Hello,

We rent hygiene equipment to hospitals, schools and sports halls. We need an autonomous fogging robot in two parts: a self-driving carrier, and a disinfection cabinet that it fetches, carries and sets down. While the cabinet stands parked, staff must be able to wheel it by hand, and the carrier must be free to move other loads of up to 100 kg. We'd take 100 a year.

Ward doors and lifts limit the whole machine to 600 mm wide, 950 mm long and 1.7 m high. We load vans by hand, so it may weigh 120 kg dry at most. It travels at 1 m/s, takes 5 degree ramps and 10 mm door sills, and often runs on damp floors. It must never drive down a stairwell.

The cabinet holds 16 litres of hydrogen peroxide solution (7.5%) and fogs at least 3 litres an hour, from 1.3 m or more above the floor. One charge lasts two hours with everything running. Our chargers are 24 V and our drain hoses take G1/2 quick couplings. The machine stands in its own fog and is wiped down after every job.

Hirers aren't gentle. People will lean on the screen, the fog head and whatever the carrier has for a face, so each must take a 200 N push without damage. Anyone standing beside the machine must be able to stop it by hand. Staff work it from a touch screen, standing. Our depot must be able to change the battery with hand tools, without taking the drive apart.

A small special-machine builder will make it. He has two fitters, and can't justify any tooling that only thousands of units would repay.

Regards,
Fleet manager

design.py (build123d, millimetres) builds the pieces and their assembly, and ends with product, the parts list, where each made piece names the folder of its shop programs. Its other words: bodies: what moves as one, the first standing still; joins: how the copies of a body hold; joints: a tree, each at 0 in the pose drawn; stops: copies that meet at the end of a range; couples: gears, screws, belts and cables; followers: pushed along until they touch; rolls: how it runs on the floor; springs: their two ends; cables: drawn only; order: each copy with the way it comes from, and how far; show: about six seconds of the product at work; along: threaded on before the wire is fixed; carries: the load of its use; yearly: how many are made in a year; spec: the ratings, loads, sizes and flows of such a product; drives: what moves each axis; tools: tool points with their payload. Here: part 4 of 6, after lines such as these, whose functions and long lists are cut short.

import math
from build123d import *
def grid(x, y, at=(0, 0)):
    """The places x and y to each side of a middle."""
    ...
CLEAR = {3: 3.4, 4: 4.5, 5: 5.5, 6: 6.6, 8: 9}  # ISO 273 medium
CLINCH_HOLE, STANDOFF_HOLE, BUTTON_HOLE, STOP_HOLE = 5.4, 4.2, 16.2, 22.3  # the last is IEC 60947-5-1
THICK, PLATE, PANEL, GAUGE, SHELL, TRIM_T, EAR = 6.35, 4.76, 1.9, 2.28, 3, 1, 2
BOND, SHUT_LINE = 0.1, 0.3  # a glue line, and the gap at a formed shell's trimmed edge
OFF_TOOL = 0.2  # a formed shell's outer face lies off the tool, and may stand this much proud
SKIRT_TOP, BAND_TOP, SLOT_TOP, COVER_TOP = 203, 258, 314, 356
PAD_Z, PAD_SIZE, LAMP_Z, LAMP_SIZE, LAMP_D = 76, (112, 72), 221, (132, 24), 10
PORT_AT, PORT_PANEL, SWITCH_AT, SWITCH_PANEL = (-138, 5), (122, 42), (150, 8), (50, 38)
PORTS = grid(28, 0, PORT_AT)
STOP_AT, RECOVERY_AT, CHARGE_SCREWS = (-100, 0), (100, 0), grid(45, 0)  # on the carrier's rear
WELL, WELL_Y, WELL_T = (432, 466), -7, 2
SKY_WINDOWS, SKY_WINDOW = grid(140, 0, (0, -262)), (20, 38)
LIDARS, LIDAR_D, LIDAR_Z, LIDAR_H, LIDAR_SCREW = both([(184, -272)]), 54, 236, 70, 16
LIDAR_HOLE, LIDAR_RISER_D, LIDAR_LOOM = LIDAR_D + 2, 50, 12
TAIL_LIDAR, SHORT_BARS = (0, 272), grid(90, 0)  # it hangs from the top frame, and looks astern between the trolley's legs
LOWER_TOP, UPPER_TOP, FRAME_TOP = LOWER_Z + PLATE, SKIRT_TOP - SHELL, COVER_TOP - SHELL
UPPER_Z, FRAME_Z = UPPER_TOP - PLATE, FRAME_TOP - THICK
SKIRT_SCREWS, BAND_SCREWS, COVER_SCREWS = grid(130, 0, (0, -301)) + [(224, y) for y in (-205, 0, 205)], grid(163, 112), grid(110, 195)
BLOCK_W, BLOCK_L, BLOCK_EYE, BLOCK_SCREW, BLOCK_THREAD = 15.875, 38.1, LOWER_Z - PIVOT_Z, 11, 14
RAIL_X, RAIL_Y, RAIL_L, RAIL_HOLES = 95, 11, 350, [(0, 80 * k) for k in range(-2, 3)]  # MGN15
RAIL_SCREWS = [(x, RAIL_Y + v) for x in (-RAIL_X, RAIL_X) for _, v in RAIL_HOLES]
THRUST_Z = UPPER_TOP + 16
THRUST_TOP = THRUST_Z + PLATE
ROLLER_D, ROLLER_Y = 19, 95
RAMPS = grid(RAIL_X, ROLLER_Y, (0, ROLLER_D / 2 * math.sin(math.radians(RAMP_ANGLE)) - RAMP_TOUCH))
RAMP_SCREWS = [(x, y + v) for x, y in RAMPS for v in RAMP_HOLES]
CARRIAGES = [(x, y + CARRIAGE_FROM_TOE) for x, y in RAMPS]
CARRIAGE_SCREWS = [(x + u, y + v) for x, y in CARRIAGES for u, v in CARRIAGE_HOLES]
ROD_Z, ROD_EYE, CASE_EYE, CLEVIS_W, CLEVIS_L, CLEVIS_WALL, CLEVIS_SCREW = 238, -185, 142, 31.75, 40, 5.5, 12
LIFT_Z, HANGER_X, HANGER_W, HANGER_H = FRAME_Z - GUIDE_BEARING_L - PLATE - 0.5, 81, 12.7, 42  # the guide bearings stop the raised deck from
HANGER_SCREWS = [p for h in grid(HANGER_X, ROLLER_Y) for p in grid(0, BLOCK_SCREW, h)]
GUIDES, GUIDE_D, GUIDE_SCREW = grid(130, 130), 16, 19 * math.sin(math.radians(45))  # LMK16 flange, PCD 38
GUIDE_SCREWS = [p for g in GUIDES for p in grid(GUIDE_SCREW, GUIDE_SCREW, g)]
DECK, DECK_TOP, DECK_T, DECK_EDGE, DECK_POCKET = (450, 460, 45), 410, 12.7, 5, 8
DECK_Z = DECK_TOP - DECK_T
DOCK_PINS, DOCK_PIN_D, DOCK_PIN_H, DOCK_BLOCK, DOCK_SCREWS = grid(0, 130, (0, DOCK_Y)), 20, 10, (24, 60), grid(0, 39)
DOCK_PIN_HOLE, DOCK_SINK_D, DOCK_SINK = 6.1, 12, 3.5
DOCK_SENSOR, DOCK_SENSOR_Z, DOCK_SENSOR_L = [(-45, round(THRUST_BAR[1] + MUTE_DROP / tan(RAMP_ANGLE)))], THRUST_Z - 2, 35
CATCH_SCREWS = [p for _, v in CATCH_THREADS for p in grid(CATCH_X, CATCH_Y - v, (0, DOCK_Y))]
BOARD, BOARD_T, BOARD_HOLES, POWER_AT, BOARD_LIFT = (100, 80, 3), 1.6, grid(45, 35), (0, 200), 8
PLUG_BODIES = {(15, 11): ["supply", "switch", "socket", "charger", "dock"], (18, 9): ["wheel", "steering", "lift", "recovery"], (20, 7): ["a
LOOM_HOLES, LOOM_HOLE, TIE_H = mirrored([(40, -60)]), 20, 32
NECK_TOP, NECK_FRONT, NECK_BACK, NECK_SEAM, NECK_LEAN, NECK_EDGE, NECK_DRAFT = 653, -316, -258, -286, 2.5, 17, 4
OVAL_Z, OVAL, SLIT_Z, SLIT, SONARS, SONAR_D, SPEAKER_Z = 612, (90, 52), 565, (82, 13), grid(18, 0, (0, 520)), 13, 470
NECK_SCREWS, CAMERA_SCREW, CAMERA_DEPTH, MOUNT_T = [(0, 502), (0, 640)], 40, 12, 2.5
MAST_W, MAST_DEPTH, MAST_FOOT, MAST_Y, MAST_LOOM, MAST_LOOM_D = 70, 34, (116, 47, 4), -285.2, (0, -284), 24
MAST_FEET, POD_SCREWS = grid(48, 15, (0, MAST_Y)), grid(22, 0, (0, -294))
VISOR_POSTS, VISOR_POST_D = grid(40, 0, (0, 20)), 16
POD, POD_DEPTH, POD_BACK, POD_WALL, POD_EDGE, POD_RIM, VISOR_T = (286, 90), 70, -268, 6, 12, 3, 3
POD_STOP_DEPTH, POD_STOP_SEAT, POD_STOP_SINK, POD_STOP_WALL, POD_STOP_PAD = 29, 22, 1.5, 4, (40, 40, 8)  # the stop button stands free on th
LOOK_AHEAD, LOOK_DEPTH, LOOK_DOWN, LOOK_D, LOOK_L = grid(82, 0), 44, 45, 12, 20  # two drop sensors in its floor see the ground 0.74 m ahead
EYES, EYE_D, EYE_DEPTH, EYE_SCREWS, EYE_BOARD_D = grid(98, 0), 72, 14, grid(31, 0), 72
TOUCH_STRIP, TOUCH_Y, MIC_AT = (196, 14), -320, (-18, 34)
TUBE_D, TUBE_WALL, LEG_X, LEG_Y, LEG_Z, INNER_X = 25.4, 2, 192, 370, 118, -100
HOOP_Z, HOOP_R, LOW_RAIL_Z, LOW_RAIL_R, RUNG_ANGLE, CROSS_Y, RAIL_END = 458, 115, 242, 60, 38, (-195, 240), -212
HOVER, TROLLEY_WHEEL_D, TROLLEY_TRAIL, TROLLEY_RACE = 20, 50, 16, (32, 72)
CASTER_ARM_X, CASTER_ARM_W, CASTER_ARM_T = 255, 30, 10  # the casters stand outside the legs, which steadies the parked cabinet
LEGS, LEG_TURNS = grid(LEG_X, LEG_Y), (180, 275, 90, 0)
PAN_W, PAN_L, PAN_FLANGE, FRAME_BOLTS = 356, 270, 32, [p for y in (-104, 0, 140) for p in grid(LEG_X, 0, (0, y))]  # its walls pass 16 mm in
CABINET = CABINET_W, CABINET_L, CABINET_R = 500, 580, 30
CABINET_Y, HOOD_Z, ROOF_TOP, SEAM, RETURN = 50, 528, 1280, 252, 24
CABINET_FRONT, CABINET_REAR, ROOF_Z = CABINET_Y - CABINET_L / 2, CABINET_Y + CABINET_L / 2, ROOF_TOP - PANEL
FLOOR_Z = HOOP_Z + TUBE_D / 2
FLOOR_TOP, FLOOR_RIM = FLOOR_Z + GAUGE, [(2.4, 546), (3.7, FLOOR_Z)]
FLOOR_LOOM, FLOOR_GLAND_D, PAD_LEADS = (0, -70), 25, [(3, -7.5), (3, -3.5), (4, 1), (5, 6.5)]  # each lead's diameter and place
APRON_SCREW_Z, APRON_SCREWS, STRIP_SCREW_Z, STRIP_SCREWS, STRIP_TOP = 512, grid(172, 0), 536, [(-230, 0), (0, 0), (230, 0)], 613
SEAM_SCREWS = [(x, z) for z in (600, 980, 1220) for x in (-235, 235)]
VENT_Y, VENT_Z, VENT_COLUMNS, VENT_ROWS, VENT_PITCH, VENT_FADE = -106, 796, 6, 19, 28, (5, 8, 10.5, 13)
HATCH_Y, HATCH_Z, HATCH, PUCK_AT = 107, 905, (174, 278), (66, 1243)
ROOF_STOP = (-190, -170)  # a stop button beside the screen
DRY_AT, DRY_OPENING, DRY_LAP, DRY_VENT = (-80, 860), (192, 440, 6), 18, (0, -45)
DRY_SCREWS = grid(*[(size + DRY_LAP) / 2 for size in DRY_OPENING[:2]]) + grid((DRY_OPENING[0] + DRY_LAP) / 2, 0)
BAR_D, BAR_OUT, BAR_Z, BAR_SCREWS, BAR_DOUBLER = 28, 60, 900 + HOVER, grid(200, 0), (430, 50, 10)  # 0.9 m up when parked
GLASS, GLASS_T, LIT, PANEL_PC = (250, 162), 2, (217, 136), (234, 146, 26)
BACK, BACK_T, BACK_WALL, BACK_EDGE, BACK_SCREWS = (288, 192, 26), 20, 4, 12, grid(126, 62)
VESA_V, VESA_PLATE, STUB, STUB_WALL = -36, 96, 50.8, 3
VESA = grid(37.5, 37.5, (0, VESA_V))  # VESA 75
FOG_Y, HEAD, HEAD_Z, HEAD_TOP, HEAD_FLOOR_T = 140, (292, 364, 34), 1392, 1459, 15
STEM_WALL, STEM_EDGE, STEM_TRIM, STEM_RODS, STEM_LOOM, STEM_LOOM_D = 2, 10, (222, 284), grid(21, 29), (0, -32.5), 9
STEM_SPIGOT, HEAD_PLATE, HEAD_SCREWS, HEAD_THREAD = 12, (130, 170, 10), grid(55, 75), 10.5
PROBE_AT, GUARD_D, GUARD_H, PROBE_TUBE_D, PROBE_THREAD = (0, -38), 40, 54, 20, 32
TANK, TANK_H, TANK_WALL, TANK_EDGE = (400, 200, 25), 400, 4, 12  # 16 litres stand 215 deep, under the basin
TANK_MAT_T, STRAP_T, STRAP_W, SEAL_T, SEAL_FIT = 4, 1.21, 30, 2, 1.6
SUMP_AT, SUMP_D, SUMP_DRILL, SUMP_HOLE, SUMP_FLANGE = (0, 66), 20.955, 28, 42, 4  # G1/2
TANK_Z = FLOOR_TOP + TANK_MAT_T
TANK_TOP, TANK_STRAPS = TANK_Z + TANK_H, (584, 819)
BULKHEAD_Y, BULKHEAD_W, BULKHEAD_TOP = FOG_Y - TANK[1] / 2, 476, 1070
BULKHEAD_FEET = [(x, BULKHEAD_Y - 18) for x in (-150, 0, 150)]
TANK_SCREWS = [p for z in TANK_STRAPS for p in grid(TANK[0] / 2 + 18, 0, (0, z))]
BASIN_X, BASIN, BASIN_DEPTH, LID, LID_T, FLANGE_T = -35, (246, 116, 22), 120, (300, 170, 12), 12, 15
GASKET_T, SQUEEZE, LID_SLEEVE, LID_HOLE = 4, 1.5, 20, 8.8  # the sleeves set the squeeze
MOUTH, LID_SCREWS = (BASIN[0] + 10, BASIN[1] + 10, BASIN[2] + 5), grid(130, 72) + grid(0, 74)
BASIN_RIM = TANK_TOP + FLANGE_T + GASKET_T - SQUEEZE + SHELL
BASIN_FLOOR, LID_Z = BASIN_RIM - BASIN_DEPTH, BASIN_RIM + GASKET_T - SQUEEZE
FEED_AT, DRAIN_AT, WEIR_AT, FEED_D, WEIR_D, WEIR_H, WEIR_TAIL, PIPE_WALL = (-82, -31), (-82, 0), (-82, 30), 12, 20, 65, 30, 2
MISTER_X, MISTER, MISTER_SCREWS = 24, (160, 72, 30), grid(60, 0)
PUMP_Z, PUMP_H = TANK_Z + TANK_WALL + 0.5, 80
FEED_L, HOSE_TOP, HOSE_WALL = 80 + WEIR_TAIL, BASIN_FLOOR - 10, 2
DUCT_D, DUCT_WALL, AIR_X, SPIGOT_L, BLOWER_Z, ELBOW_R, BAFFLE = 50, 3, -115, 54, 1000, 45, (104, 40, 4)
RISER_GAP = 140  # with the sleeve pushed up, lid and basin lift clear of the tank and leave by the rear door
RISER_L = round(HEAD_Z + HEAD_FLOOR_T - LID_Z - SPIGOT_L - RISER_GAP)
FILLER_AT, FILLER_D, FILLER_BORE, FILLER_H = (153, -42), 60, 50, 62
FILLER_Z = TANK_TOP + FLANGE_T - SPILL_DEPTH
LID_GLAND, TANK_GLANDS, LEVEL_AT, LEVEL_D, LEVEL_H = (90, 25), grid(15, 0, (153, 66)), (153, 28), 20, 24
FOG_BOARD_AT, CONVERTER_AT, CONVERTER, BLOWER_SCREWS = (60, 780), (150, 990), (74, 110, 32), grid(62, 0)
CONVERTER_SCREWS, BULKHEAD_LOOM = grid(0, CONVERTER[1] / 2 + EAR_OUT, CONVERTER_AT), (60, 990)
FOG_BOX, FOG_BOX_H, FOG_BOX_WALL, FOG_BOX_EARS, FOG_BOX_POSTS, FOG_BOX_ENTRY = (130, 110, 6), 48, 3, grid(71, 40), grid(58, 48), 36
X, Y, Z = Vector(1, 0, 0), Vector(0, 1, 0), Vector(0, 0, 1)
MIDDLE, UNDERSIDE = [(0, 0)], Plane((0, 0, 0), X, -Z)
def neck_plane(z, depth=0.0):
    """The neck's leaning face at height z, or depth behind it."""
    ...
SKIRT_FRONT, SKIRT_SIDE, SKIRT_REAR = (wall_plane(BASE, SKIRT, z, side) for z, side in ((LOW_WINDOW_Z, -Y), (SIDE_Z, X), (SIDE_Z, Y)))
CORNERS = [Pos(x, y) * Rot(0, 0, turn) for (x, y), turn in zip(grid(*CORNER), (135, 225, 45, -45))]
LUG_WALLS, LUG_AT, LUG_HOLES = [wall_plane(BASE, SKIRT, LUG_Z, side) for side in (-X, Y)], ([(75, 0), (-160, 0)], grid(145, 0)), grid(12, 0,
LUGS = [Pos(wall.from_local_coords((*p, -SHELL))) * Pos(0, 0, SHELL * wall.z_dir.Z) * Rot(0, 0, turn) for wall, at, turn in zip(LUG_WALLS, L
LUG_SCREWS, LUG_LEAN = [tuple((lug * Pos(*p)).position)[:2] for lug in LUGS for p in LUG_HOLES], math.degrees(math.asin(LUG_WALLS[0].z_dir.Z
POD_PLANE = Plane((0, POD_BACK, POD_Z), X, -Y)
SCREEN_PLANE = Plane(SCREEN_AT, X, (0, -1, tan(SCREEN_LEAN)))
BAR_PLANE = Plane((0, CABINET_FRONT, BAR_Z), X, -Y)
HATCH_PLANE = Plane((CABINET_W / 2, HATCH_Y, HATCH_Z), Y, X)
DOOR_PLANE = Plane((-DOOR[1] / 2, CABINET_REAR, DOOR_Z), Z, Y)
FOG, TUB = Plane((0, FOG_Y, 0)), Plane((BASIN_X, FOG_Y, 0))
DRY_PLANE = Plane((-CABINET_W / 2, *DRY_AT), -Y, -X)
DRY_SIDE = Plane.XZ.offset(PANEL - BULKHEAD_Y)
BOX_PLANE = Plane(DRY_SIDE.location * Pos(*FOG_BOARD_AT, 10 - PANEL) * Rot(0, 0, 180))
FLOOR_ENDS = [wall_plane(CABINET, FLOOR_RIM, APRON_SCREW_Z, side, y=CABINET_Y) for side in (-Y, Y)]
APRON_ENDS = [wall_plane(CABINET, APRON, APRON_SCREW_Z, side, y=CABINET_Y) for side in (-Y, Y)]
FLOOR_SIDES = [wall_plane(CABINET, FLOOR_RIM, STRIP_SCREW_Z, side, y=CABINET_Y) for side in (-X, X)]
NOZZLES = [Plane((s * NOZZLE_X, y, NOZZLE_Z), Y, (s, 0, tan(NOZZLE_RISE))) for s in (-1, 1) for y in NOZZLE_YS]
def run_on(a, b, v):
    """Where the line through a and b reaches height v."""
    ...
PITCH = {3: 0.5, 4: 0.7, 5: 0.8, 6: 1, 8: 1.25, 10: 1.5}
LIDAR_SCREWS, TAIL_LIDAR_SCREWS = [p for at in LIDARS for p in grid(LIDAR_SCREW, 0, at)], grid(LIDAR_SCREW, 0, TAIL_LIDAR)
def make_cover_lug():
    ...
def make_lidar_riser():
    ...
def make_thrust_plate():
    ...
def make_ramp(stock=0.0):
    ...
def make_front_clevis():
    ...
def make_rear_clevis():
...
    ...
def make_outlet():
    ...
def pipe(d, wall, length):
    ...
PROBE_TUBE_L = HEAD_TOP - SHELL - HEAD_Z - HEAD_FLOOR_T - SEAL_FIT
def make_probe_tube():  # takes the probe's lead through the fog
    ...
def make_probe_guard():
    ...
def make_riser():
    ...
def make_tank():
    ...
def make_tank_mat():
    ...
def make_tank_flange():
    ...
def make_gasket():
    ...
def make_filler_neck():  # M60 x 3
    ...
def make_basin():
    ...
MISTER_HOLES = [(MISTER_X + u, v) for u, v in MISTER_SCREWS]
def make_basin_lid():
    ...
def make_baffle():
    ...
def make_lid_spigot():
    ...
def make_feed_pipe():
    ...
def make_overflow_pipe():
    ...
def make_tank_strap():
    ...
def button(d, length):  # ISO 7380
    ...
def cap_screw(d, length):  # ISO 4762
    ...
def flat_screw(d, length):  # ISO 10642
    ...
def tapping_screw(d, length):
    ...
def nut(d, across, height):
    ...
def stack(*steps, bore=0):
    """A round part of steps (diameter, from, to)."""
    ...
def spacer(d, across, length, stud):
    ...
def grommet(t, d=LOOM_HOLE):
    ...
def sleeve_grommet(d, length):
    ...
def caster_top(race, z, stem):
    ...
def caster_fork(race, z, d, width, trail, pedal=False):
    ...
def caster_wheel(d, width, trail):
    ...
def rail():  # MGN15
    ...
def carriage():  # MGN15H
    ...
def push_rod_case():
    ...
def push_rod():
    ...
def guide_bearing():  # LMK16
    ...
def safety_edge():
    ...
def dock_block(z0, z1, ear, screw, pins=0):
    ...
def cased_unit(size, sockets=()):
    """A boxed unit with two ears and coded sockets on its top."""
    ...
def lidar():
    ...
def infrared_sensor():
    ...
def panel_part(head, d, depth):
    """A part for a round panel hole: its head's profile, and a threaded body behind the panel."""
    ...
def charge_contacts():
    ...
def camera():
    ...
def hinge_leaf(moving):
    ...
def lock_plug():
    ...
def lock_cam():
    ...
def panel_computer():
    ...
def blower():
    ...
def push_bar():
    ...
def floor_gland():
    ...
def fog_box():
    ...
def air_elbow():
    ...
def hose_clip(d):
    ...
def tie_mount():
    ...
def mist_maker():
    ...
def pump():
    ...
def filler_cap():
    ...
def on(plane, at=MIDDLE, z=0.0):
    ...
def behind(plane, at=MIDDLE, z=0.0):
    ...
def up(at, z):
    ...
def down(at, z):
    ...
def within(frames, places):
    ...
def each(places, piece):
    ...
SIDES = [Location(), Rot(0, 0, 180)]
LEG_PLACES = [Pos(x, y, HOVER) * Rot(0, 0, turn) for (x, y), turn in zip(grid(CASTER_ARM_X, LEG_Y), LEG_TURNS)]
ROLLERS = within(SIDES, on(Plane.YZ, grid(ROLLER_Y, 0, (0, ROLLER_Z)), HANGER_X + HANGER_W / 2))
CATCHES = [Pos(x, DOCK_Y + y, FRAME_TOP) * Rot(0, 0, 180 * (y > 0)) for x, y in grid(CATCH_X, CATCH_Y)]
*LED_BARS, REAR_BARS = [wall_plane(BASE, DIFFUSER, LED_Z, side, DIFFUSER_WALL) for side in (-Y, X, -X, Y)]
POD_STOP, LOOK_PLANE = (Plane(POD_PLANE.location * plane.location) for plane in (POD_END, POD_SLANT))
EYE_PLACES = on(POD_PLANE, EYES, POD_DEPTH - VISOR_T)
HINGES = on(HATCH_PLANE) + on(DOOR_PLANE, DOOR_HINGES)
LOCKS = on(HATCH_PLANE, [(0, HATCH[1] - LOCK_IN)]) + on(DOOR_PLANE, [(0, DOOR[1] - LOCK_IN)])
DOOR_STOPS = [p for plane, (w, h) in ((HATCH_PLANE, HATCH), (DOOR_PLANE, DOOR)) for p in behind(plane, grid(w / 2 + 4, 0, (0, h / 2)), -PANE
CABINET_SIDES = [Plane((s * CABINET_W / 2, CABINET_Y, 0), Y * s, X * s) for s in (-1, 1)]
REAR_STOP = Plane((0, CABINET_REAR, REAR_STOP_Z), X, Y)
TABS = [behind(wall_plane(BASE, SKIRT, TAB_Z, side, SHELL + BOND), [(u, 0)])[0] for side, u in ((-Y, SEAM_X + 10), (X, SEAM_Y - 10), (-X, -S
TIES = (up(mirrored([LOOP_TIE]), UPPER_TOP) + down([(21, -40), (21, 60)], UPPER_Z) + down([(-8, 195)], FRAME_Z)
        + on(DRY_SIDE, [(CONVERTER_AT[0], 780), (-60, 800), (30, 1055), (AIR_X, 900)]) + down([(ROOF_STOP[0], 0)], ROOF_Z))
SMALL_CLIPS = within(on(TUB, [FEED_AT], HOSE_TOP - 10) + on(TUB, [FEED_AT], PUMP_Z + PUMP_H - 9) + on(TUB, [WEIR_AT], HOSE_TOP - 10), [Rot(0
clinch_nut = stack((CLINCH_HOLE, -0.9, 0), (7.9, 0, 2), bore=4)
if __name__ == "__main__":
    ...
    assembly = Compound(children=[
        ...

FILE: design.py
        *each(on(FOG, [STEM_LOOM], ROOF_Z - PLATE), sleeve_grommet(STEM_LOOM_D, 9)),  # Roof grommet
        *each(on(FOG, [PROBE_AT], HEAD_Z - PLATE), sleeve_grommet(STEM_LOOM_D, 4.5)),  # Head grommet
        *each(up(LIDARS, UPPER_TOP), make_lidar_riser()),  # Lidar riser
        *each(up(LIDARS, LIDAR_Z) + down([TAIL_LIDAR], FRAME_Z), lidar()),  # Lidar
        *each(down(LIDAR_SCREWS, UPPER_Z), cap_screw(4, 50)),  # Lidar screw
        *each(up(TAIL_LIDAR_SCREWS, FRAME_TOP), flat_screw(4, 16)),  # Tail lidar screw
        *each(up(grid(RAIL_X, 0, (0, RAIL_Y)), UPPER_TOP), rail()),  # Rail
        *each(up(RAIL_SCREWS, UPPER_TOP + 5.5), cap_screw(3, 10)),  # Rail screw
        *each(up(CARRIAGES, UPPER_TOP), carriage()),  # Carriage
        *each(up(CARRIAGE_SCREWS, THRUST_TOP), cap_screw(3, 8)),  # Carriage screw
        Pos(0, 0, THRUST_Z) * make_thrust_plate(),  # Thrust plate-1
        *each(up(RAMPS, THRUST_TOP), make_ramp()),  # Ramp
        *each(down(RAMP_SCREWS, THRUST_Z), flat_screw(5, 12)),  # Ramp screw
        Pos(0, ROD_EYE, THRUST_TOP) * Rot(0, 0, 90) * make_front_clevis(),  # Front clevis-1
        Pos(0, CASE_EYE, UPPER_TOP) * Rot(0, 0, 90) * make_rear_clevis(),  # Rear clevis-1
        *each(down(grid(0, CLEVIS_SCREW, (0, ROD_EYE)), THRUST_Z) + down(grid(0, CLEVIS_SCREW, (0, CASE_EYE)), UPPER_Z), button(5, 10)),  # Clevis screw
        *each(behind(Plane.YZ, [(ROD_EYE, ROD_Z), (CASE_EYE, ROD_Z)], -CLEVIS_W / 2), cap_screw(8, 45)),  # Clevis bolt
        *each(on(Plane.YZ, [(ROD_EYE, ROD_Z), (CASE_EYE, ROD_Z)], CLEVIS_W / 2), nut(8, 13, 9)),  # Clevis nut
        Location() * push_rod_case(),  # Push rod case-1
        Location() * push_rod(),  # Push rod-1
        Pos(0, 0, LIFT_Z) * make_lift_frame(),  # Lift frame-1
        *each(up(grid(HANGER_X, ROLLER_Y), LIFT_Z), make_roller_hanger()),  # Roller hanger
        *each(up(HANGER_SCREWS, LIFT_Z + PLATE), button(6, 16)),  # Hanger screw
        *each(ROLLERS, stack((7.99, -10, 0), (8, -20, -10), (13, 0, 0.55), (10, 0.55, 11.65), (13, 11.65, 12.2))),  # Follower stud
        *each(within(ROLLERS, down(MIDDLE, -HANGER_W)), nut(8, 13, 6.8)),  # Follower nut
        *each(ROLLERS, stack((ROLLER_D, 0.6, 11.6), bore=10.04)),  # Follower roller
        *each(up(GUIDES, LIFT_Z + PLATE), make_guide_rod()),  # Guide rod
        *each(down(GUIDES, LIFT_Z), button(6, 16)),  # Guide rod screw
        *each(up(GUIDES, FRAME_Z), guide_bearing()),  # Guide bearing
        *each(down(GUIDE_SCREWS, FRAME_Z - 6), cap_screw(4, 12)),  # Guide bearing screw
        Pos(0, 0, DECK_Z) * make_deck(),  # Deck-1
        *each(up(GUIDES, DECK_TOP - DOCK_SINK), button(6, 20)),  # Deck screw
        Pos(0, 0, DECK_Z) * safety_edge(),  # Safety edge-1
        *each(CATCHES, make_catch()),  # Catch
        *each(down(CATCH_SCREWS, FRAME_Z), button(6, 16)),  # Catch screw
        *each(up(DOCK_PINS, DECK_TOP), make_docking_pin()),  # Docking pin
        *each(down(DOCK_PINS, DECK_Z + DOCK_SINK), button(6, 16)),  # Docking pin screw
        Pos(0, 0, DECK_Z) * dock_block(-4, DECK_T - 2, -3, 4, 2),  # Dock contacts-1
        *each(down(DOCK_SCREWS, DECK_Z - 3), button(4, 12)),  # Dock contact screw
        *each(up(DOCK_SENSOR, DOCK_SENSOR_Z), stack((12, -DOCK_SENSOR_L, 0))),  # Dock sensor
        *each(down(DOCK_SENSOR, UPPER_Z) + up(DOCK_SENSOR, UPPER_TOP), nut(12, 18, 6)),  # Dock sensor nut
        Location() * make_skirt(),  # Skirt-1
        *each(up(SKIRT_SCREWS, SKIRT_TOP), button(4, 8)),  # Skirt screw
        Location() * make_side_cover(),  # Side cover-1
        Location() * make_rear_cover(),  # Rear cover-1
        *each(TABS, make_seam_tab()),  # Seam tab
        *each(LUGS, make_cover_lug()),  # Cover lug
        *each(down(LUG_SCREWS, UPPER_Z - BLOCK_W), button(4, 20)),  # Lug screw
        *each([p for wall, at in zip(LUG_WALLS, LUG_AT) for p in on(wall, at, OFF_TOOL)], button(4, 10)),  # Service screw
        *each(CORNERS, make_corner_pad()),  # Corner pad
        SKIRT_SIDE.location * make_side_plate(),  # Side plate-1
        *each(on(SKIRT_SIDE, [PORT_AT]), make_port_panel()),  # Port panel
        *each(on(SKIRT_SIDE, [SWITCH_AT]), make_switch_panel()),  # Switch panel
        *each(on(SKIRT_SIDE, PORTS[:1], TRIM_T), panel_part([(9.5, 0), (8.5, 2), (6, 2), (6, 3)], 16, 24)),  # Reset button
        *each(on(SKIRT_SIDE, PORTS[1:], TRIM_T), panel_part([(9.5, 0), (9.5, 3), (6, 3), (6, -6)], 16, 24)),  # Charge socket
        *each(on(SKIRT_SIDE, [SWITCH_AT], TRIM_T), panel_part([(14, 0), (14, 2), (9, 2), (8, 6)], 22, 30)),  # Main switch
        *each(on(SKIRT_REAR, [STOP_AT], OFF_TOOL) + on(REAR_STOP) + up([ROOF_STOP], ROOF_TOP), panel_part([(14, 0), (14, 6), (9, 6), (9, 12), (18, 12), (18, 22, 6)], 22, 32)),  # Stop button
        *each(on(POD_STOP), panel_part([(10, 0), (10, 4), (7, 4), (7, 9), (15, 9), (15, 18, 5)], 16, 24)),  # Pod stop button
        *each(on(SKIRT_REAR, [RECOVERY_AT], OFF_TOOL), panel_part([(9.5, 0), (9.5, 3), (6, 3), (6, 4)], 16, 24)),  # Recovery switch
        *each(behind(SKIRT_SIDE, [SWITCH_AT], -SHELL) + behind(SKIRT_REAR, [STOP_AT], -SHELL) + behind(REAR_STOP, z=-PANEL) + down([ROOF_STOP], ROOF_Z), nut(22, 27, 5)),  # Switch nut
        *each(behind(SKIRT_SIDE, PORTS, -SHELL) + within(LOCKS, down(MIDDLE, -PANEL)) + behind(Plane.YZ, [PUCK_AT], CABINET_W / 2 - PANEL) + behind(SKIRT_REAR, [RECOVERY_AT], -SHELL) + behind(POD_STOP, z=-POD_STOP_WALL), nut(16, 24, 8)),  # Panel nut
        SKIRT_REAR.offset(OFF_TOOL).location * charge_contacts(),  # Charge contacts-1
        *each(behind(SKIRT_REAR, CHARGE_SCREWS, -SHELL), button(4, 10)),  # Charge contact screw
        SKIRT_FRONT.location * make_low_window(),  # Low window-1
        *each(behind(SKIRT_FRONT, z=-SHELL), pane((64, 24, 3), 12)),  # Low sensor
        Location() * make_black_band(),  # Black band-1
        *each(up(BAND_SCREWS, UPPER_TOP), spacer(4, 7, BAND_TOP - SHELL - UPPER_TOP, 6)),  # Band spacer
        *each(up(BAND_SCREWS, BAND_TOP), button(4, 10)),  # Band screw
        *each(CORNERS[:2], make_turn_lamp()),  # Turn lamp
        *each(CORNERS[2:], make_turn_lamp()),  # Tail lamp
        *each([p.location for p in LAMP_PLANES], stack((LAMP_D, -12, -0.5))),  # Lamp LED
        Location() * make_light_band(),  # Light band-1
        *each([behind(p)[0] for p in LED_BARS], pane((280, 12), 4)),  # LED bar
        *each(behind(REAR_BARS, SHORT_BARS), pane((100, 12), 4)),  # Short LED bar
        Location() * make_top_cover(),  # Top cover-1
        Pos(0, 0, COVER_TOP) * make_well_plate(),  # Well plate-1
        *each(up(COVER_SCREWS, COVER_TOP + WELL_T), button(4, 10)),  # Cover screw
        *each(up(SKY_WINDOWS, FRAME_TOP), make_sky_window()),  # Sky window
        *each(up(SKY_WINDOWS, FRAME_Z), infrared_sensor()),  # Sky sensor
        Location() * make_neck_post(),  # Neck post-1
        Pos(0, 0, FRAME_TOP) * make_neck_foot(),  # Neck foot-1
        Pos(0, 0, NECK_TOP - PLATE) * make_neck_cap(),  # Neck cap-1
        *each(up(MAST_FEET, FRAME_TOP + THICK), button(5, 12)),  # Neck post screw
        Location() * make_neck_front(),  # Neck front-1
        Location() * make_neck_rear(),  # Neck rear-1
        *each(behind(Plane.XZ, NECK_SCREWS, -NECK_BACK), tapping_screw(3.5, 16)),  # Neck screw
        MOUNT_PLANE.location * make_sensor_mount(),  # Sensor mount-1
        MOUNT_PLANE.location * make_slit_window(),  # Slit window-1
        MOUNT_PLANE.location * Pos(0, OVAL_V) * make_oval_window(),  # Oval window-1
        *each(on(MOUNT_PLANE, [(0, 0), (0, OVAL_V)], -MOUNT_T - CAMERA_DEPTH), camera()),  # Camera
        *each(behind(MOUNT_PLANE, CAMERA_SCREWS, -MOUNT_T - CAMERA_DEPTH - 2), tapping_screw(2.9, 9.5)),  # Camera screw
        *each(on(Plane.XZ, SONARS, -neck_plane(SONARS[0][1]).origin.Y), stack((SONAR_D - 2 * BOND, -12, 0))),  # Sonar capsule
        *each(behind(MOUNT_PLANE, [(0, SPEAKER_Z - SLIT_Z)], -MOUNT_T), stack((36, 0, 3), (22, 3, 10))),  # Speaker
        POD_PLANE.location * make_eye_pod(),  # Eye pod-1
        *each(down(POD_SCREWS, NECK_TOP - PLATE), button(4, 16)),  # Pod screw
        *each(up(POD_SCREWS, NECK_TOP + POD_WALL), nut(4, 7, 5)),  # Pod nut
        *each(on(LOOK_PLANE, LOOK_AHEAD, -2), stack((LOOK_D - 2 * BOND, -LOOK_L, 0))),  # Look-ahead sensor
        POD_PLANE.location * Pos(0, 0, POD_DEPTH - VISOR_T) * make_visor(),  # Visor-1
        *each(on(POD_PLANE, VISOR_POSTS, POD_WALL), make_visor_post()),  # Visor post
        *each(behind(POD_PLANE, VISOR_POSTS), button(4, 16)),  # Visor screw
        Pos(0, TOUCH_Y, NECK_TOP + POD[1]) * make_touch_strip(),  # Touch strip-1
        *each(EYE_PLACES, make_eye_ring()),  # Eye ring
        *each(on(POD_PLANE, EYES, POD_DEPTH), make_eye_mask()),  # Eye mask
        *each(on(POD_PLANE, EYES, POD_DEPTH), make_pupil()),  # Pupil
        *each(within(EYE_PLACES, up(MIDDLE, -EYE_DEPTH - BOARD_T)), make_eye_board()),  # Eye board
        *each(within(EYE_PLACES, down(EYE_SCREWS, -EYE_DEPTH - BOARD_T)), tapping_screw(2.9, 9.5)),  # Eye screw
        Location() * make_long_hoop(),  # Long hoop-1
        Location() * make_rear_hoop(),  # Rear hoop-1
        Location() * make_inner_hoop(),  # Inner hoop-1
        Location() * make_low_rail(),  # Low rail-1
        RUNG_PLACE * make_rung(),  # Rung-1
        *each([*[Pos(0, y, HOOP_Z) for y in CROSS_Y], Pos(0, LEG_Y, LOW_RAIL_Z) * Rot(90, 0, 0)], make_cross_tube()),  # Cross tube
        *each([Pos(x, y, LEG_Z) * Rot(0, 0, 90 - math.copysign(90, x)) for x, y in LEGS], make_caster_arm()),  # Caster arm
        *each(up(FRAME_BOLTS, FLOOR_Z - TUBE_D), make_bolt_sleeve()),  # Bolt sleeve
        *each(LEG_PLACES[:2], caster_top(*TROLLEY_RACE, True)),  # Trolley caster stem
        *each(LEG_PLACES[:2], caster_fork(*TROLLEY_RACE, TROLLEY_WHEEL_D, 19, TROLLEY_TRAIL)),  # Trolley caster fork
        *each(LEG_PLACES[:2], caster_wheel(TROLLEY_WHEEL_D, 19, TROLLEY_TRAIL)),  # Trolley caster wheel
        *each(LEG_PLACES[2:], caster_top(*TROLLEY_RACE, True)),  # Braked caster stem
        *each(LEG_PLACES[2:], caster_fork(*TROLLEY_RACE, TROLLEY_WHEEL_D, 19, TROLLEY_TRAIL, True)),  # Braked caster fork
        *each(LEG_PLACES[2:], caster_wheel(TROLLEY_WHEEL_D, 19, TROLLEY_TRAIL)),  # Braked caster wheel
        Pos(0, 0, DECK_TOP) * make_docking_pan(),  # Docking pan-1
        *each(up(DOCK_PINS[:1], DECK_TOP), make_docking_bush()),  # Docking bush
        *each(up(DOCK_PINS[1:], DECK_TOP), make_slotted_bush()),  # Slotted bush
        Pos(0, 0, DECK_TOP) * dock_block(0, 12, GAUGE, 3),  # Dock pads-1
        *each(down(DOCK_SCREWS, DECK_TOP), flat_screw(3, 12)),  # Dock pad screw
        *each(up(DOCK_SCREWS, DECK_TOP + GAUGE + 3), nut(3, 5.5, 4)),  # Dock pad nut
        Location() * make_apron(),  # Apron-1
        Location() * make_cabinet_floor(),  # Cabinet floor-1
        *each(up(FRAME_BOLTS, FLOOR_TOP), button(6, 40)),  # Frame bolt
        *each(down(FRAME_BOLTS, HOOP_Z - TUBE_D / 2 - GAUGE), nut(6, 10, 7)),  # Frame nut
        *each([p for f in FLOOR_ENDS for p in behind(f, APRON_SCREWS, -GAUGE)] + [p for f in FLOOR_SIDES for p in behind(f, STRIP_SCREWS, -GAUGE)] + down(BULKHEAD_FEET, FLOOR_Z), clinch_nut),  # Floor nut
        *each([p for f in APRON_ENDS for p in on(f, APRON_SCREWS)], button(4, 8)),  # Apron screw
        *each(on(DRY_SIDE, [BULKHEAD_LOOM], -GAUGE), grommet(GAUGE)),  # Sheet grommet
        *each(up([FLOOR_LOOM], FLOOR_TOP), floor_gland()),  # Floor gland
        *each(down([FLOOR_LOOM], FLOOR_Z), nut(FLOOR_GLAND_D, 32, 6)),  # Floor gland nut
        Location() * make_front_panel(),  # Front panel-1
        Location() * make_rear_panel(),  # Rear panel-1
        Location() * make_hatch_side(),  # Hatch side-1
        Location() * make_plain_side(),  # Plain side-1
        Pos(0, 0, ROOF_Z) * make_roof(),  # Roof-1
        Pos(0, FOG_Y, ROOF_Z - PLATE) * make_roof_doubler(),  # Roof doubler-1
        *each(on(STUB_FOOT, z=-PANEL - PLATE), make_screen_doubler()),  # Screen doubler
        *each(on(BAR_PLANE, z=-PANEL - PLATE), make_bar_doubler()),  # Bar doubler
        *each(on(BAR_PLANE), push_bar()),  # Push bar
        *each(behind(BAR_PLANE, BAR_SCREWS, -PANEL - PLATE), button(8, 20)),  # Bar screw
        *each(on(Plane.XZ, [(0, STUB_Z)], -CABINET_FRONT - PANEL - PLATE) + behind(VESA_PLANE, [(0, VESA_V)], THICK + BACK_WALL), sleeve_grommet(LOOM_HOLE, 11)),  # Screen grommet
        DRY_PLANE.location * make_dry_bay_cover(),  # Dry bay cover-1
        *each(behind(DRY_PLANE, DRY_SCREWS, -PANEL), clinch_nut),  # Dry cover nut
        *each(on(DRY_PLANE, DRY_SCREWS, PANEL), button(4, 8)),  # Dry cover screw
        *each(within([Pos(0, CABINET_Y) * side for side in SIDES], on(Plane.XZ, SEAM_SCREWS, SEAM + PANEL)), clinch_nut),  # Seam nut
        *each(within([Pos(0, CABINET_Y) * side for side in SIDES], behind(Plane.XZ, SEAM_SCREWS, SEAM - PANEL)), button(4, 8)),  # Seam screw
        *each([side.location * Pos(0, HOOD_Z) for side in CABINET_SIDES], make_side_strip()),  # Side strip
        *each([p for f in FLOOR_SIDES for p in on(f, STRIP_SCREWS, run_on(*FLOOR_RIM, STRIP_SCREW_Z)[0] + GAUGE + 0.05)], button(4, 10)),  # Strip screw
        *each(behind(DRY_PLANE, [DRY_VENT]) + behind(Plane.YZ, [(VENT_Y, VENT_Z)], CABINET_W / 2 - PANEL), make_air_filter()),  # Air filter
        HATCH_PLANE.location * make_hatch(),  # Hatch-1
        DOOR_PLANE.location * make_rear_door(),  # Rear door-1
        *each(DOOR_STOPS, make_door_stop()),  # Door stop
        *each(HINGES, hinge_leaf(False)),  # Hinge frame leaf
        *each(HINGES, hinge_leaf(True)),  # Hinge door leaf
        *each(LOCKS, stack((16, -14, 0), (19, 0, 1.9), bore=10.06)),  # Lock barrel
        *each(LOCKS, lock_plug()),  # Lock plug
        *each(LOCKS, lock_cam()),  # Lock cam
        *each(within(LOCKS, down(MIDDLE, -16.1)), button(4, 8)),  # Cam screw
        *each(on(Plane.YZ, [PUCK_AT], CABINET_W / 2), panel_part([(19, 0), (18, 8, 3)], 16, 16)),  # Antenna
        Location() * make_screen_stub(),  # Screen stub-1
        *each(on(VESA_PLANE) + on(STUB_FOOT), make_screen_plate()),  # Screen plate
        *each(behind(STUB_FOOT, VESA, -PANEL - PLATE), button(4, 12)),  # Stub screw
        SCREEN_PLANE.location * make_screen_back(),  # Screen back-1
        *each(on(VESA_PLANE, VESA, THICK + BACK_WALL), button(4, 10)),  # VESA screw
        SCREEN_PLANE.location * make_screen_bezel(),  # Screen bezel-1
        *each(behind(VESA_PLANE, BACK_SCREWS, THICK), cap_screw(4, 30)),  # Bezel screw
        SCREEN_PLANE.location * panel_computer(),  # Panel computer-1
        SCREEN_PLANE.location * Pos(0, 0, -GLASS_T) * pane(LIT, GLASS_T),  # Display-1
        FOG.location * make_stem(),  # Stem-1
        *each(on(FOG, STEM_RODS, ROOF_TOP), make_stem_spacer()),  # Stem spacer
        *each(behind(FOG, STEM_RODS, ROOF_Z - PLATE), button(6, 20)),  # Stem screw
        Pos(0, FOG_Y, HEAD_Z - PLATE) * make_head_plate(),  # Head plate-1
        *each(on(FOG, STEM_RODS, HEAD_Z), flat_screw(6, 16)),  # Head plate screw
        *each(behind(FOG, HEAD_SCREWS, HEAD_Z - PLATE), button(5, 14)),  # Head screw
        Pos(0, FOG_Y, HEAD_Z - 20) * stack((DUCT_D + 5, 0, 10), bore=DUCT_D),  # Stem LED ring-1
        Pos(0, FOG_Y, HEAD_Z) * make_head_floor(),  # Head floor-1
        FOG.location * make_head_cap(),  # Head cap-1
        *each([FOG.location * p.location for p in NOZZLES], make_outlet()),  # Outlet
        *each(on(FOG, [PROBE_AT], HEAD_Z + HEAD_FLOOR_T), make_probe_tube()),  # Probe tube
        *each(on(FOG, [PROBE_AT], HEAD_TOP - SHELL - (SEAL_T + SEAL_FIT) / 2), pipe(PROBE_TUBE_D, 3.9, SEAL_T)),  # Probe seal
        *each(on(FOG, [PROBE_AT], HEAD_TOP), make_probe_guard()),  # Probe guard
        *each(on(FOG, [PROBE_AT], HEAD_TOP + 3), stack((12, -PROBE_THREAD, 0), (19, 0, 5), (14, 5, 30))),  # Gas probe
        Pos(0, FOG_Y, HEAD_Z + HEAD_FLOOR_T - RISER_L) * make_riser(),  # Riser-1
        Location() * make_bulkhead(),  # Bulkhead-1
        *each(up(BULKHEAD_FEET, FLOOR_TOP + PANEL), button(4, 8)),  # Bulkhead screw
        *each(on(DRY_SIDE, TANK_SCREWS) + behind(DRY_SIDE, BULKHEAD_NUTS[len(TANK_SCREWS):], -PANEL), clinch_nut),  # Bulkhead nut
        *each(on(DRY_SIDE, FOG_BOX_SCREWS, -PANEL), stack((STANDOFF_HOLE, 0, 10), bore=3)),  # Standoff
        BOX_PLANE.location * fog_box(),  # Fog box-1
        *each(on(BOX_PLANE, FOG_BOX_EARS, FOG_BOX_WALL), button(3, 8)),  # Fog box screw
        *each(on(BOX_PLANE, z=FOG_BOX_H), pane(FOG_BOX, FOG_BOX_WALL, CLEAR[4], FOG_BOX_POSTS)),  # Fog box lid
        *each(on(BOX_PLANE, FOG_BOX_POSTS, FOG_BOX_H + FOG_BOX_WALL), button(4, 10)),  # Fog box lid screw
        *each(on(BOX_PLANE, z=BOARD_LIFT), make_fog_board()),  # Fog board
        *each(on(DRY_SIDE, [CONVERTER_AT]), cased_unit(CONVERTER)),  # Converter
        *each(on(DRY_SIDE, [(AIR_X, BLOWER_Z)]), blower()),  # Blower
        *each(on(DRY_SIDE, BULKHEAD_NUTS[len(TANK_SCREWS):], EAR), button(4, 8)),  # Dry bay screw
        Pos(0, FOG_Y, FLOOR_TOP) * make_tank_mat(),  # Tank mat-1
        Pos(0, FOG_Y, TANK_Z) * make_tank(),  # Tank-1
        *each([Pos(0, BULKHEAD_Y, z) for z in TANK_STRAPS], make_tank_strap()),  # Tank strap
        *each(behind(DRY_SIDE, TANK_SCREWS, -PANEL - STRAP_T), button(4, 8)),  # Tank strap screw

        *each(on(FOG, [FILLER_AT], FILLER_Z), make_filler_neck()),  # Filler neck
        *each(on(FOG, [FILLER_AT], FILLER_Z + FILLER_H), filler_cap()),  # Filler cap
        *each(on(FOG, [LEVEL_AT], TANK_TOP + FLANGE_T), stack((17, -TANK_H, -14), (LEVEL_D, -14, 0), (40, 0, LEVEL_H))),  # Level sensor
        *each(on(FOG, TANK_GLANDS, TANK_TOP + FLANGE_T) + on(TUB, [LID_GLAND], LID_Z + LID_T), stack((12, -8, 0), (17, 0, 3.5), (12, 3.5, 5.5), (16.8, 5.5, 22), bore=6.5)),  # Cable gland
        *each(on(TUB, [DRAIN_AT], BASIN_FLOOR), nut(12, 17, 5)),  # Gland nut
        *each(on(FOG, [SUMP_AT], TANK_Z - SUMP_FLANGE - SEAL_FIT), stack((26, -26, -4), (32, -4, 0), (SUMP_D, 0, 12))),  # Drain coupling
        *each(on(FOG, [SUMP_AT], TANK_Z - SUMP_FLANGE - (SEAL_T + SEAL_FIT) / 2), pipe(32, 5.4, SEAL_T)),  # Drain seal
        *each(on(FOG, [SUMP_AT], TANK_Z), stack((38, -SUMP_FLANGE, 0), (SUMP_DRILL - 0.2, 0, 7), bore=SUMP_D)),  # Drain boss
        *each(on(FOG, z=TANK_TOP), make_tank_flange()),  # Tank flange
        *each(on(TUB, z=TANK_TOP + FLANGE_T - SQUEEZE / 2) + on(TUB, z=BASIN_RIM - SQUEEZE / 2), make_gasket()),  # Gasket
        *each(on(TUB, z=BASIN_RIM), make_basin()),  # Basin
        *each(on(TUB, z=LID_Z), make_basin_lid()),  # Basin lid
        *each(on(TUB, LID_SCREWS, TANK_TOP + FLANGE_T), pipe(8, 1.35, LID_SLEEVE)),  # Lid sleeve
        *each(on(TUB, LID_SCREWS, LID_Z + LID_T), pipe(15, 4.85, 1.2)),  # Lid washer
        *each(on(TUB, LID_SCREWS, LID_Z + LID_T + 1.2), button(5, 35)),  # Lid screw
        Pos(AIR_X / 2, FOG_Y, LID_Z) * make_baffle(),  # Baffle-1
        *each(on(FOG, [(0, 0), (AIR_X, 0)], LID_Z), make_lid_spigot()),  # Lid spigot
        *each(on(TUB, [(MISTER_X, 0)], BASIN_FLOOR), mist_maker()),  # Mist maker
        *each(behind(TUB, MISTER_HOLES, BASIN_FLOOR - SHELL), button(4, 10)),  # Mist maker screw
        *each(on(TUB, [FEED_AT], BASIN_FLOOR - WEIR_TAIL), make_feed_pipe()),  # Feed pipe
        *each(behind(TUB, [FEED_AT], HOSE_TOP), pipe(FEED_D + 2 * HOSE_WALL, HOSE_WALL, round(HOSE_TOP - PUMP_Z - PUMP_H + 18))),  # Feed hose
        *each(behind(TUB, [WEIR_AT], HOSE_TOP), pipe(WEIR_D + 2 * HOSE_WALL, HOSE_WALL, round(HOSE_TOP - PUMP_Z - 8))),  # Overflow hose
        *each(SMALL_CLIPS[:2], hose_clip(FEED_D + 2 * HOSE_WALL)),  # Feed clip
        *each(SMALL_CLIPS[2:], hose_clip(WEIR_D + 2 * HOSE_WALL)),  # Overflow clip
        *each(on(TUB, [FEED_AT], PUMP_Z), pump()),  # Pump
        *each(on(TUB, [WEIR_AT], BASIN_FLOOR - WEIR_TAIL), make_overflow_pipe()),  # Overflow pipe
        *each(on(TUB, [DRAIN_AT], BASIN_FLOOR - SHELL), stack((28, -40, 0), (12, 0, 8), bore=6)),  # Drain valve
        Location() * air_elbow(),  # Air elbow-1
        Pos(0, FOG_Y, LID_Z + 24) * pipe(DUCT_D + 8, 4, RISER_GAP + 60),  # Riser sleeve-1
        *each(on(FOG, [(0, 0), (AIR_X, 0)], LID_Z + 38) + on(DRY_SIDE, [(AIR_X, BLOWER_Z)], -20) + on(FOG, z=LID_Z + RISER_GAP + 70), hose_clip(DUCT_D + 8)),  # Hose clip
        *each(TIES, tie_mount()),  # Tie mount
    ])


def c(name, count=1, batch=0):
    """The names of so many copies of a piece; batch 1 is the next so many."""
    return [f"{name}-{count * batch + k + 1}" for k in range(count)]


def one(*names, k=0):
    return [f"{name}-{k + 1}" for name in names]


def made(material, finish, *names, **words):
    return {name: {"folder": name.lower().replace(" ", "_"), "material": material, "finish": finish, **words} for name in names}


def standard(size, *names, **words):
    return {name: {"bought": size, **words} for name in names}


def unit(name, finish, grams, threads=(), **words):
    return {"bought": name, "finish": finish, "grams": grams, **({"threads": list(threads)} if threads else {}), **words}


def thread(male, d, z0, z1, at=MIDDLE, pitch=None):
    return [{"male": male, "d": d, "pitch": pitch or PITCH[d], "from": [u, v, z0], "to": [u, v, z1]} for u, v in at]


def put(copies, way=Z, travel=60):
    return {"put": [copies] if isinstance(copies, str) else copies, "from": list(way), "travel": travel}


def group(name, first, *steps):
    return {"group": name, "steps": [{"put": [first] if isinstance(first, str) else first}, *steps]}


def joint(name, kind, base, at, axis, span=None, **words):
    return {"name": name, "type": kind, "on": base, "moves": words.pop("moves", name), "at": list(at), "axis": list(axis), **({"range": span} if span else {}), **words}


def joined(how, host, copies):
    return [[copy, host, how] for copy in copies]


def paired(how, first, second):
    return [[a, b, how] for a, b in zip(first, second)]


def lead(d, *way, finish="black rubber"):
    """A cable along corners, bent at four diameters; a body's name stands before the corners that it carries."""
    stops, body = [], "carrier"
    for item in way:
        if isinstance(item, str):
            body = item
        else:
            stops.append((body, Vector(item)))
    through = []
    for k, ((first, a), (second, b)) in enumerate(zip(stops, stops[1:])):
        along, ends = (b - a).normalized(), (k > 0, k < len(stops) - 2)
        bend = min(4 * d, (b - a).length / max(sum(ends), 1) - 0.5)
        through += [[first, list(a + along * bend * ends[0]), list(along)], [second, list(b - along * bend * ends[1]), list(along)]]
    return {"d": d, "finish": finish, "through": through}


STEEL, SHEET, ALLOY = "mild steel S235", "aluminium 5052-H32", "aluminium 6061-T6"
WHITE, WHITE_PAINT, BLACK, NATURAL, ZINC = "#eeece8 plastic", "#eeece8 paint", "black plastic", "#e6e4da plastic", "zinc steel"
RUSTLESS = {"material": "stainless steel 316", "finish": "stainless steel"}
HUB = "hub servo motor 24 V 200 W, 8 Nm, 170 mm tyre, with encoder 4096 and 16 Nm holding brake"
STEERING = "planetary gear motor 42 mm 24 V 40 W, 104:1, 7 Nm at 35 rpm, with encoder and brake"
PUSH_ROD = "linear actuator 24 V 50 W, 1000 N, 14 mm/s, self-locking screw, 82 mm stroke, with Hall encoder and two limit switches"
CASTER, TROLLEY_CASTER = "swivel castor 75 mm with 60 x 60 plate, 70 kg", "swivel castor 50 mm with M10 stem, 40 kg"
BRAKED_CASTER = "swivel castor 50 mm with M10 stem and foot brake, 40 kg"
RAIL, FOLLOWER, HINGE, LOCK = "linear guide MGN15H, rail 350 with two long carriages", "cam follower CF8", "aluminium piano hinge 150 x 40", "cam lock 16 mm with detent"
SCREEN = "10.1 inch open-frame touch panel computer 24 V 12 W"
PLUG_KINDS = {"Power plug": ("plug 60 A with auxiliary pins", "#e0b020 plastic", 7), "Motor plug": ("hybrid plug 30 A with signal pins", "#3c9a50 plastic", 5), "Signal plug": ("signal plug", "grey plastic", 3)}
CODED_PLUGS = {name + f" {code}" * (code > "A"): (use, code, *kind) for (name, kind), uses in zip(PLUG_KINDS.items(), PLUG_BODIES.values()) for use, code in zip(uses, "ABCDEF")}
SIDE_NAMES, CORNER_NAMES = ("left", "right"), ("front right", "front left", "rear right", "rear left")  # as the robot sees them

pieces = {
    **made(STEEL, "black paint", "Lower plate", "Upper plate", "Docking pan", "Docking bush", "Slotted bush", "Catch", "Neck post", "Neck foot", "Neck cap"),
    **made(STEEL, ZINC, "Thrust plate", "Front clevis", "Rear clevis"),
    **made(STEEL, WHITE_PAINT, "Long hoop", "Rear hoop", "Inner hoop", "Low rail", "Rung", "Cross tube", "Caster arm", "Bolt sleeve"),
    **made("steel C45", "blackened steel", "Kingpin", "Steering gear", "Steering pinion"),
    **made("alloy steel 42CrMo4", "blackened steel", "Ramp"),
    **made("stainless steel 303", "stainless steel", "Pivot pin", "Guide rod", "Docking pin"),
    **made("stainless steel 304", "stainless steel", "Battery clamp", "Tank strap"),
    **made("spring steel", "blackened steel", "Wheel spring"),
    **made(ALLOY, "aluminium", "Frame post", "Cover pillar", "Swing arm", "Right swing arm", "Arm link", "Pivot block", "Spring post", "Roller hanger", "Cover lug", "Stem spacer"),
    **made(ALLOY, "black paint", "Deck"),
    **made("aluminium 6063-T6", WHITE_PAINT, "Screen stub"),
    **made(SHEET, "aluminium", "Top frame", "Lift frame", "Tray", "Splash guard", "Cabinet floor", "Bulkhead", "Head plate"),
    **made(SHEET, WHITE_PAINT, "Front panel", "Rear panel", "Hatch side", "Plain side", "Roof", "Side strip", "Hatch", "Rear door", "Screen plate", "Roof doubler", "Screen doubler", "Bar doubler", "Dry bay cover", "Door stop"),
    **made("ABS", WHITE, "Skirt", "Side cover", "Rear cover", "Seam tab", "Top cover", "Side plate", "Neck front", "Neck rear", "Eye pod", "Apron", "Screen back"),
    **made("ABS", BLACK, "Black band", "Well plate", "Port panel", "Switch panel", "Sensor mount", "Visor post"),
    **made("acrylic", "#10509c plastic", "Eye mask", "Pupil"),
    **made("ABS", "#484846 plastic", "Screen bezel", "Touch strip"),
    **made("TPE", "#484846 plastic", "Corner pad"),
    **made("acrylic", "#0c0c10 plastic", "Visor", "Oval window", "Slit window", "Sky window"),
    **made("acrylic", "#555553 plastic", "Low window"),
    **made("PC", "#1688f5 plastic", "Light band"),
    **made("PETG", "#4450a8 plastic", "Stem"),
    **made("PETG", BLACK, "Probe guard"),
    **made("resin", "#5cb4f8 plastic", "Eye ring"),
    **made("resin", "#ffe566 plastic", "Turn lamp"),
    **made("resin", "#3a1414 plastic", "Tail lamp", folder="turn_lamp"),
    **made("resin", BLACK, "Gear case"),
    **made("acetal (POM)", BLACK, "Lidar riser"),
    **made("PP", WHITE, "Head floor", "Head cap", "Outlet", "Riser"),
    **made("PP", WHITE, "Probe tube", threads=thread(False, 12, PROBE_TUBE_L, PROBE_TUBE_L - PROBE_THREAD, pitch=1)),
    **made("HDPE", NATURAL, "Tank", "Tank flange", "Basin", "Basin lid", "Baffle", "Lid spigot", "Feed pipe", "Overflow pipe"),
    **made("HDPE", NATURAL, "Filler neck", threads=thread(True, FILLER_D, FILLER_H, FILLER_H - 18, pitch=3)),
    **made("foam", "#d8d8d0 plastic", "Gasket"),  # closed-cell silicone sponge
    **made("rubber EPDM", "black rubber", "Tank mat"),
    **made("foam", "#3c3c3c plastic", "Air filter", "Battery cushion"),
    **made("FR4", "green plastic", "Power board", "Fog board", "Eye board"),
    # Screws in tapped metal and the followers' nuts go in with medium thread locker
    **standard("ISO7380 M3x6", "Board screw"),
    **standard("ISO10642 M3x12", "Dock pad screw"),
    **standard("ISO10511 M3", "Dock pad nut"),
    **standard("ISO7380 M3x8", "Fog box screw", "Splash guard screw"),
    **standard("ISO4762 M3x35", "Gear case screw"),
    **standard("ISO7380 M4x6", "Battery screw"),
    **standard("ISO7380 M4x8", "Skirt screw", "Unit screw", "Seam screw", "Bulkhead screw", "Dry bay screw", "Tank strap screw", "Cam screw"),
    **standard("ISO7380 M4x10", "Charge contact screw", "Band screw", "VESA screw"),
    **standard("ISO7380 M4x12", "Dock contact screw", "Tray screw", "Stub screw"),
    **standard("ISO7380 M4x16", "Pod screw"),
    **standard("ISO7380 M4x20", "Lug screw"),
    **standard("ISO10642 M5x12", "Ramp screw"),
    **standard("ISO7380 M5x12", "Neck post screw"),
    **standard("ISO7380 M5x16", "Pillar screw"),
    **standard("ISO7380 M5x14", "Head screw"),
    **standard("ISO10642 M6x16", "Caster screw", "Block screw", "Head plate screw"),
    **standard("ISO7380 M5x10", "Clevis screw"),
    **standard("ISO7380 M6x16", "Spring post screw", "Hanger screw", "Guide rod screw", "Docking pin screw", "Catch screw"),
    **standard("ISO7380 M6x40", "Frame bolt"),
    **standard("ISO7380 M8x20", "Post screw", "Bar screw"),
    **standard("ISO4762 M3x8", "Carriage screw"),
    **standard("ISO4762 M3x10", "Rail screw"),
    **standard("ISO4762 M4x10", "Motor screw"),
    **standard("ISO4762 M4x12", "Guide bearing screw"),
    **standard("ISO4762 M4x50", "Lidar screw"),
    **standard("ISO4762 M8x45", "Clevis bolt", "Link screw"),
    **standard("ISO2338 6x16", "Link dowel"),
    **standard("ISO10642 M4x16", "Tail lidar screw"),
    **standard("ISO10642 M5x16", "Frame screw"),
    **standard("ISO7380 M6x20", "Deck screw", "Stem screw"),
    **standard("ISO4026 M5x6", "Pinion set screw"),
    **standard("ISO4026 M6x8", "Pivot set screw", "Gear set screw"),
    **standard("ISO4026 M8x12", "Axle set screw"),
    **standard("TAPPING 2.9x9.5", "Camera screw", "Eye screw"),
    **standard("TAPPING 3.5x16", "Neck screw"),
    **standard("ISO10511 M4", "Pod nut"),
    **standard("ISO7040 M6", "Frame nut", "Caster nut"),
    **standard("ISO4032 M8", "Follower nut"),
    **standard("ISO4035 M12x1", "Dock sensor nut"),
    **standard("ISO7040 M8", "Clevis nut"),
    **standard("ISO4035 M16x1", "Panel nut"),
    **standard("CLINCH M4", "Floor nut", "Seam nut", "Bulkhead nut", "Dry cover nut"),
    **standard("STANDOFF M3x10", "Standoff"),
    **standard("GLAND M12", "Cable gland"),
    **standard("BEARING 6005", "Bearing outer ring", "Bearing inner ring"),
    **standard("ISO7380 M4x8", "Apron screw", "Dry cover screw", **RUSTLESS),
    **standard("ISO7380 M4x10", "Mist maker screw", "Cover screw", "Strip screw", "Service screw", "Fog box lid screw", **RUSTLESS),
    **standard("ISO7380 M4x16", "Visor screw", **RUSTLESS),
    **standard("ISO7380 M5x35", "Lid screw", **RUSTLESS),
    **standard("ISO4762 M4x30", "Bezel screw", **RUSTLESS),
    "Lid sleeve": unit("stainless spacer sleeve 5.3 x 8 x 20", grams=4, **RUSTLESS),
    "Lid washer": unit("stainless large washer 5.3 x 15 x 1.2", grams=1.5, **RUSTLESS),
    "Probe seal": unit("flat FKM seal 12.2 x 20 x 2", "black rubber", 1, material="rubber FKM"),
    "Drain seal": unit("flat FKM seal 21.2 x 32 x 2", "black rubber", 2, material="rubber FKM"),
    "Drain coupling": unit("self-closing PP quick coupling G1/2 for a drain hose", NATURAL, 20, thread(True, SUMP_D, 0, 12, pitch=1.814), material="PP"),
    "Drain boss": unit("HDPE spin-weld boss G1/2", NATURAL, 5, thread(False, SUMP_D, -SUMP_FLANGE, 7, pitch=1.814), material="HDPE"),
    "Feed hose": unit("silicone hose 12 x 16", "#d8d8d0 plastic", 22, material="silicone"),
    "Overflow hose": unit("silicone hose 20 x 24", "#d8d8d0 plastic", 45, material="silicone"),  # it dips under the liquid, so no fog leaves by the tank's vent
    "Feed clip": unit("stainless ear clip 16", grams=3, **RUSTLESS),
    "Overflow clip": unit("stainless ear clip 24", grams=4, **RUSTLESS),
    "Tie mount": unit("self-adhesive stand-off mount with cable tie", NATURAL, 2, material="PA6"),
    "Dock sensor": unit("inductive safety sensor M12 x 1, flush, 4 mm, 24 V, two monitored outputs", "stainless steel", 25, thread(True, 12, 0, -DOCK_SENSOR_L, pitch=1)),
    "Safety edge": unit("self-adhesive ribbon safety edge 10 x 3, 24 V, 10 N, with end resistor", BLACK, 70),
    "Gear key": unit("parallel key DIN 6885-3 A 6 x 4 x 16", "steel", 3),
    "Pinion key": unit("parallel key DIN 6885 A 3 x 3 x 16", "steel", 1),
    "Angle sensor": unit("absolute magnetic angle encoder 28 mm, 14 bit, SSI, 5 V", BLACK, 18),
    "Angle magnet": unit("diametral magnet 6 x 3", "steel", 0.6),
    "Floor gland": unit("cable gland M25 x 1.5 with face seal and four-hole insert, IP68", BLACK, 20, thread(True, FLOOR_GLAND_D, 0, -9, pitch=1.5)),
    "Floor gland nut": unit("lock nut M25 x 1.5", BLACK, 4, thread(False, FLOOR_GLAND_D, 0, 6, pitch=1.5)),
    "Fog box": unit("flanged polycarbonate box 130 x 110 x 48, IP66, with brass inserts and nine sealed cable entries", "grey plastic", 150,
                    thread(False, 4, FOG_BOX_H, FOG_BOX_H - 9, FOG_BOX_POSTS) + thread(False, 3, BOARD_LIFT, BOARD_LIFT - 6, BOARD_HOLES)),
    "Fog box lid": unit("polycarbonate lid 130 x 110 with silicone seal, IP66", "grey plastic", 55),
    "Switch nut": unit("panel nut M22 x 1", BLACK, 3, thread(False, 22, 0, 5, pitch=1)),
    "Gland nut": unit("PVDF lock nut M12 x 1.5", NATURAL, 2, thread(False, 12, 0, 5, pitch=1.5)),
    "Board spacer": unit("hexagon spacer M3 x 8, male and female", ZINC, 2, thread(True, 3, 0, -4.5) + thread(False, 3, 8, 2)),
    "Band spacer": unit("hexagon spacer M4 x 55, male and female", ZINC, 18, thread(True, 4, 0, -6) + thread(False, 4, 55, 47)),
    "Plate grommet": unit("grommet for a 20 mm hole in 5 mm plate", "black rubber", 2, material="rubber EPDM"),
    "Loop grommet": unit("grommet for a 36 mm hole in 5 mm plate", "black rubber", 3, material="rubber EPDM"),
    "Kingpin grommet": unit("bend relief grommet for a 7 mm lead in a 10 mm bore", "black rubber", 2, material="rubber EPDM"),
    "Sheet grommet": unit("grommet for a 20 mm hole in 2 mm sheet", "black rubber", 1, material="rubber EPDM"),
    **{f"{name} grommet": unit(f"sleeve grommet for a {d} mm hole", "black rubber", 1, material="rubber EPDM") for name, d in (("Lidar", LIDAR_LOOM), ("Neck", MAST_LOOM_D), ("Roof", STEM_LOOM_D), ("Head", STEM_LOOM_D), ("Screen", LOOM_HOLE))},
    "Buffer": unit("rubber buffer 15 x 10 with M4 stud", "black rubber", 6, thread(True, 4, 0, -4.5)),
    "Pivot bush": unit("flanged polymer plain bush 12 x 14 x 16", "#55554f plastic", 2),
    "Caster plate": unit(CASTER, ZINC, 190),
    "Caster fork": unit(CASTER, ZINC, 130),
    "Caster wheel": unit(CASTER, "grey plastic", 115),
    "Trolley caster stem": unit(TROLLEY_CASTER, ZINC, 70, thread(True, 10, LEG_Z - CASTER_ARM_T - HOVER, LEG_Z - CASTER_ARM_T - HOVER + 15)),
    "Trolley caster fork": unit(TROLLEY_CASTER, ZINC, 60),
    "Trolley caster wheel": unit(TROLLEY_CASTER, "#3e3c38 plastic", 40),
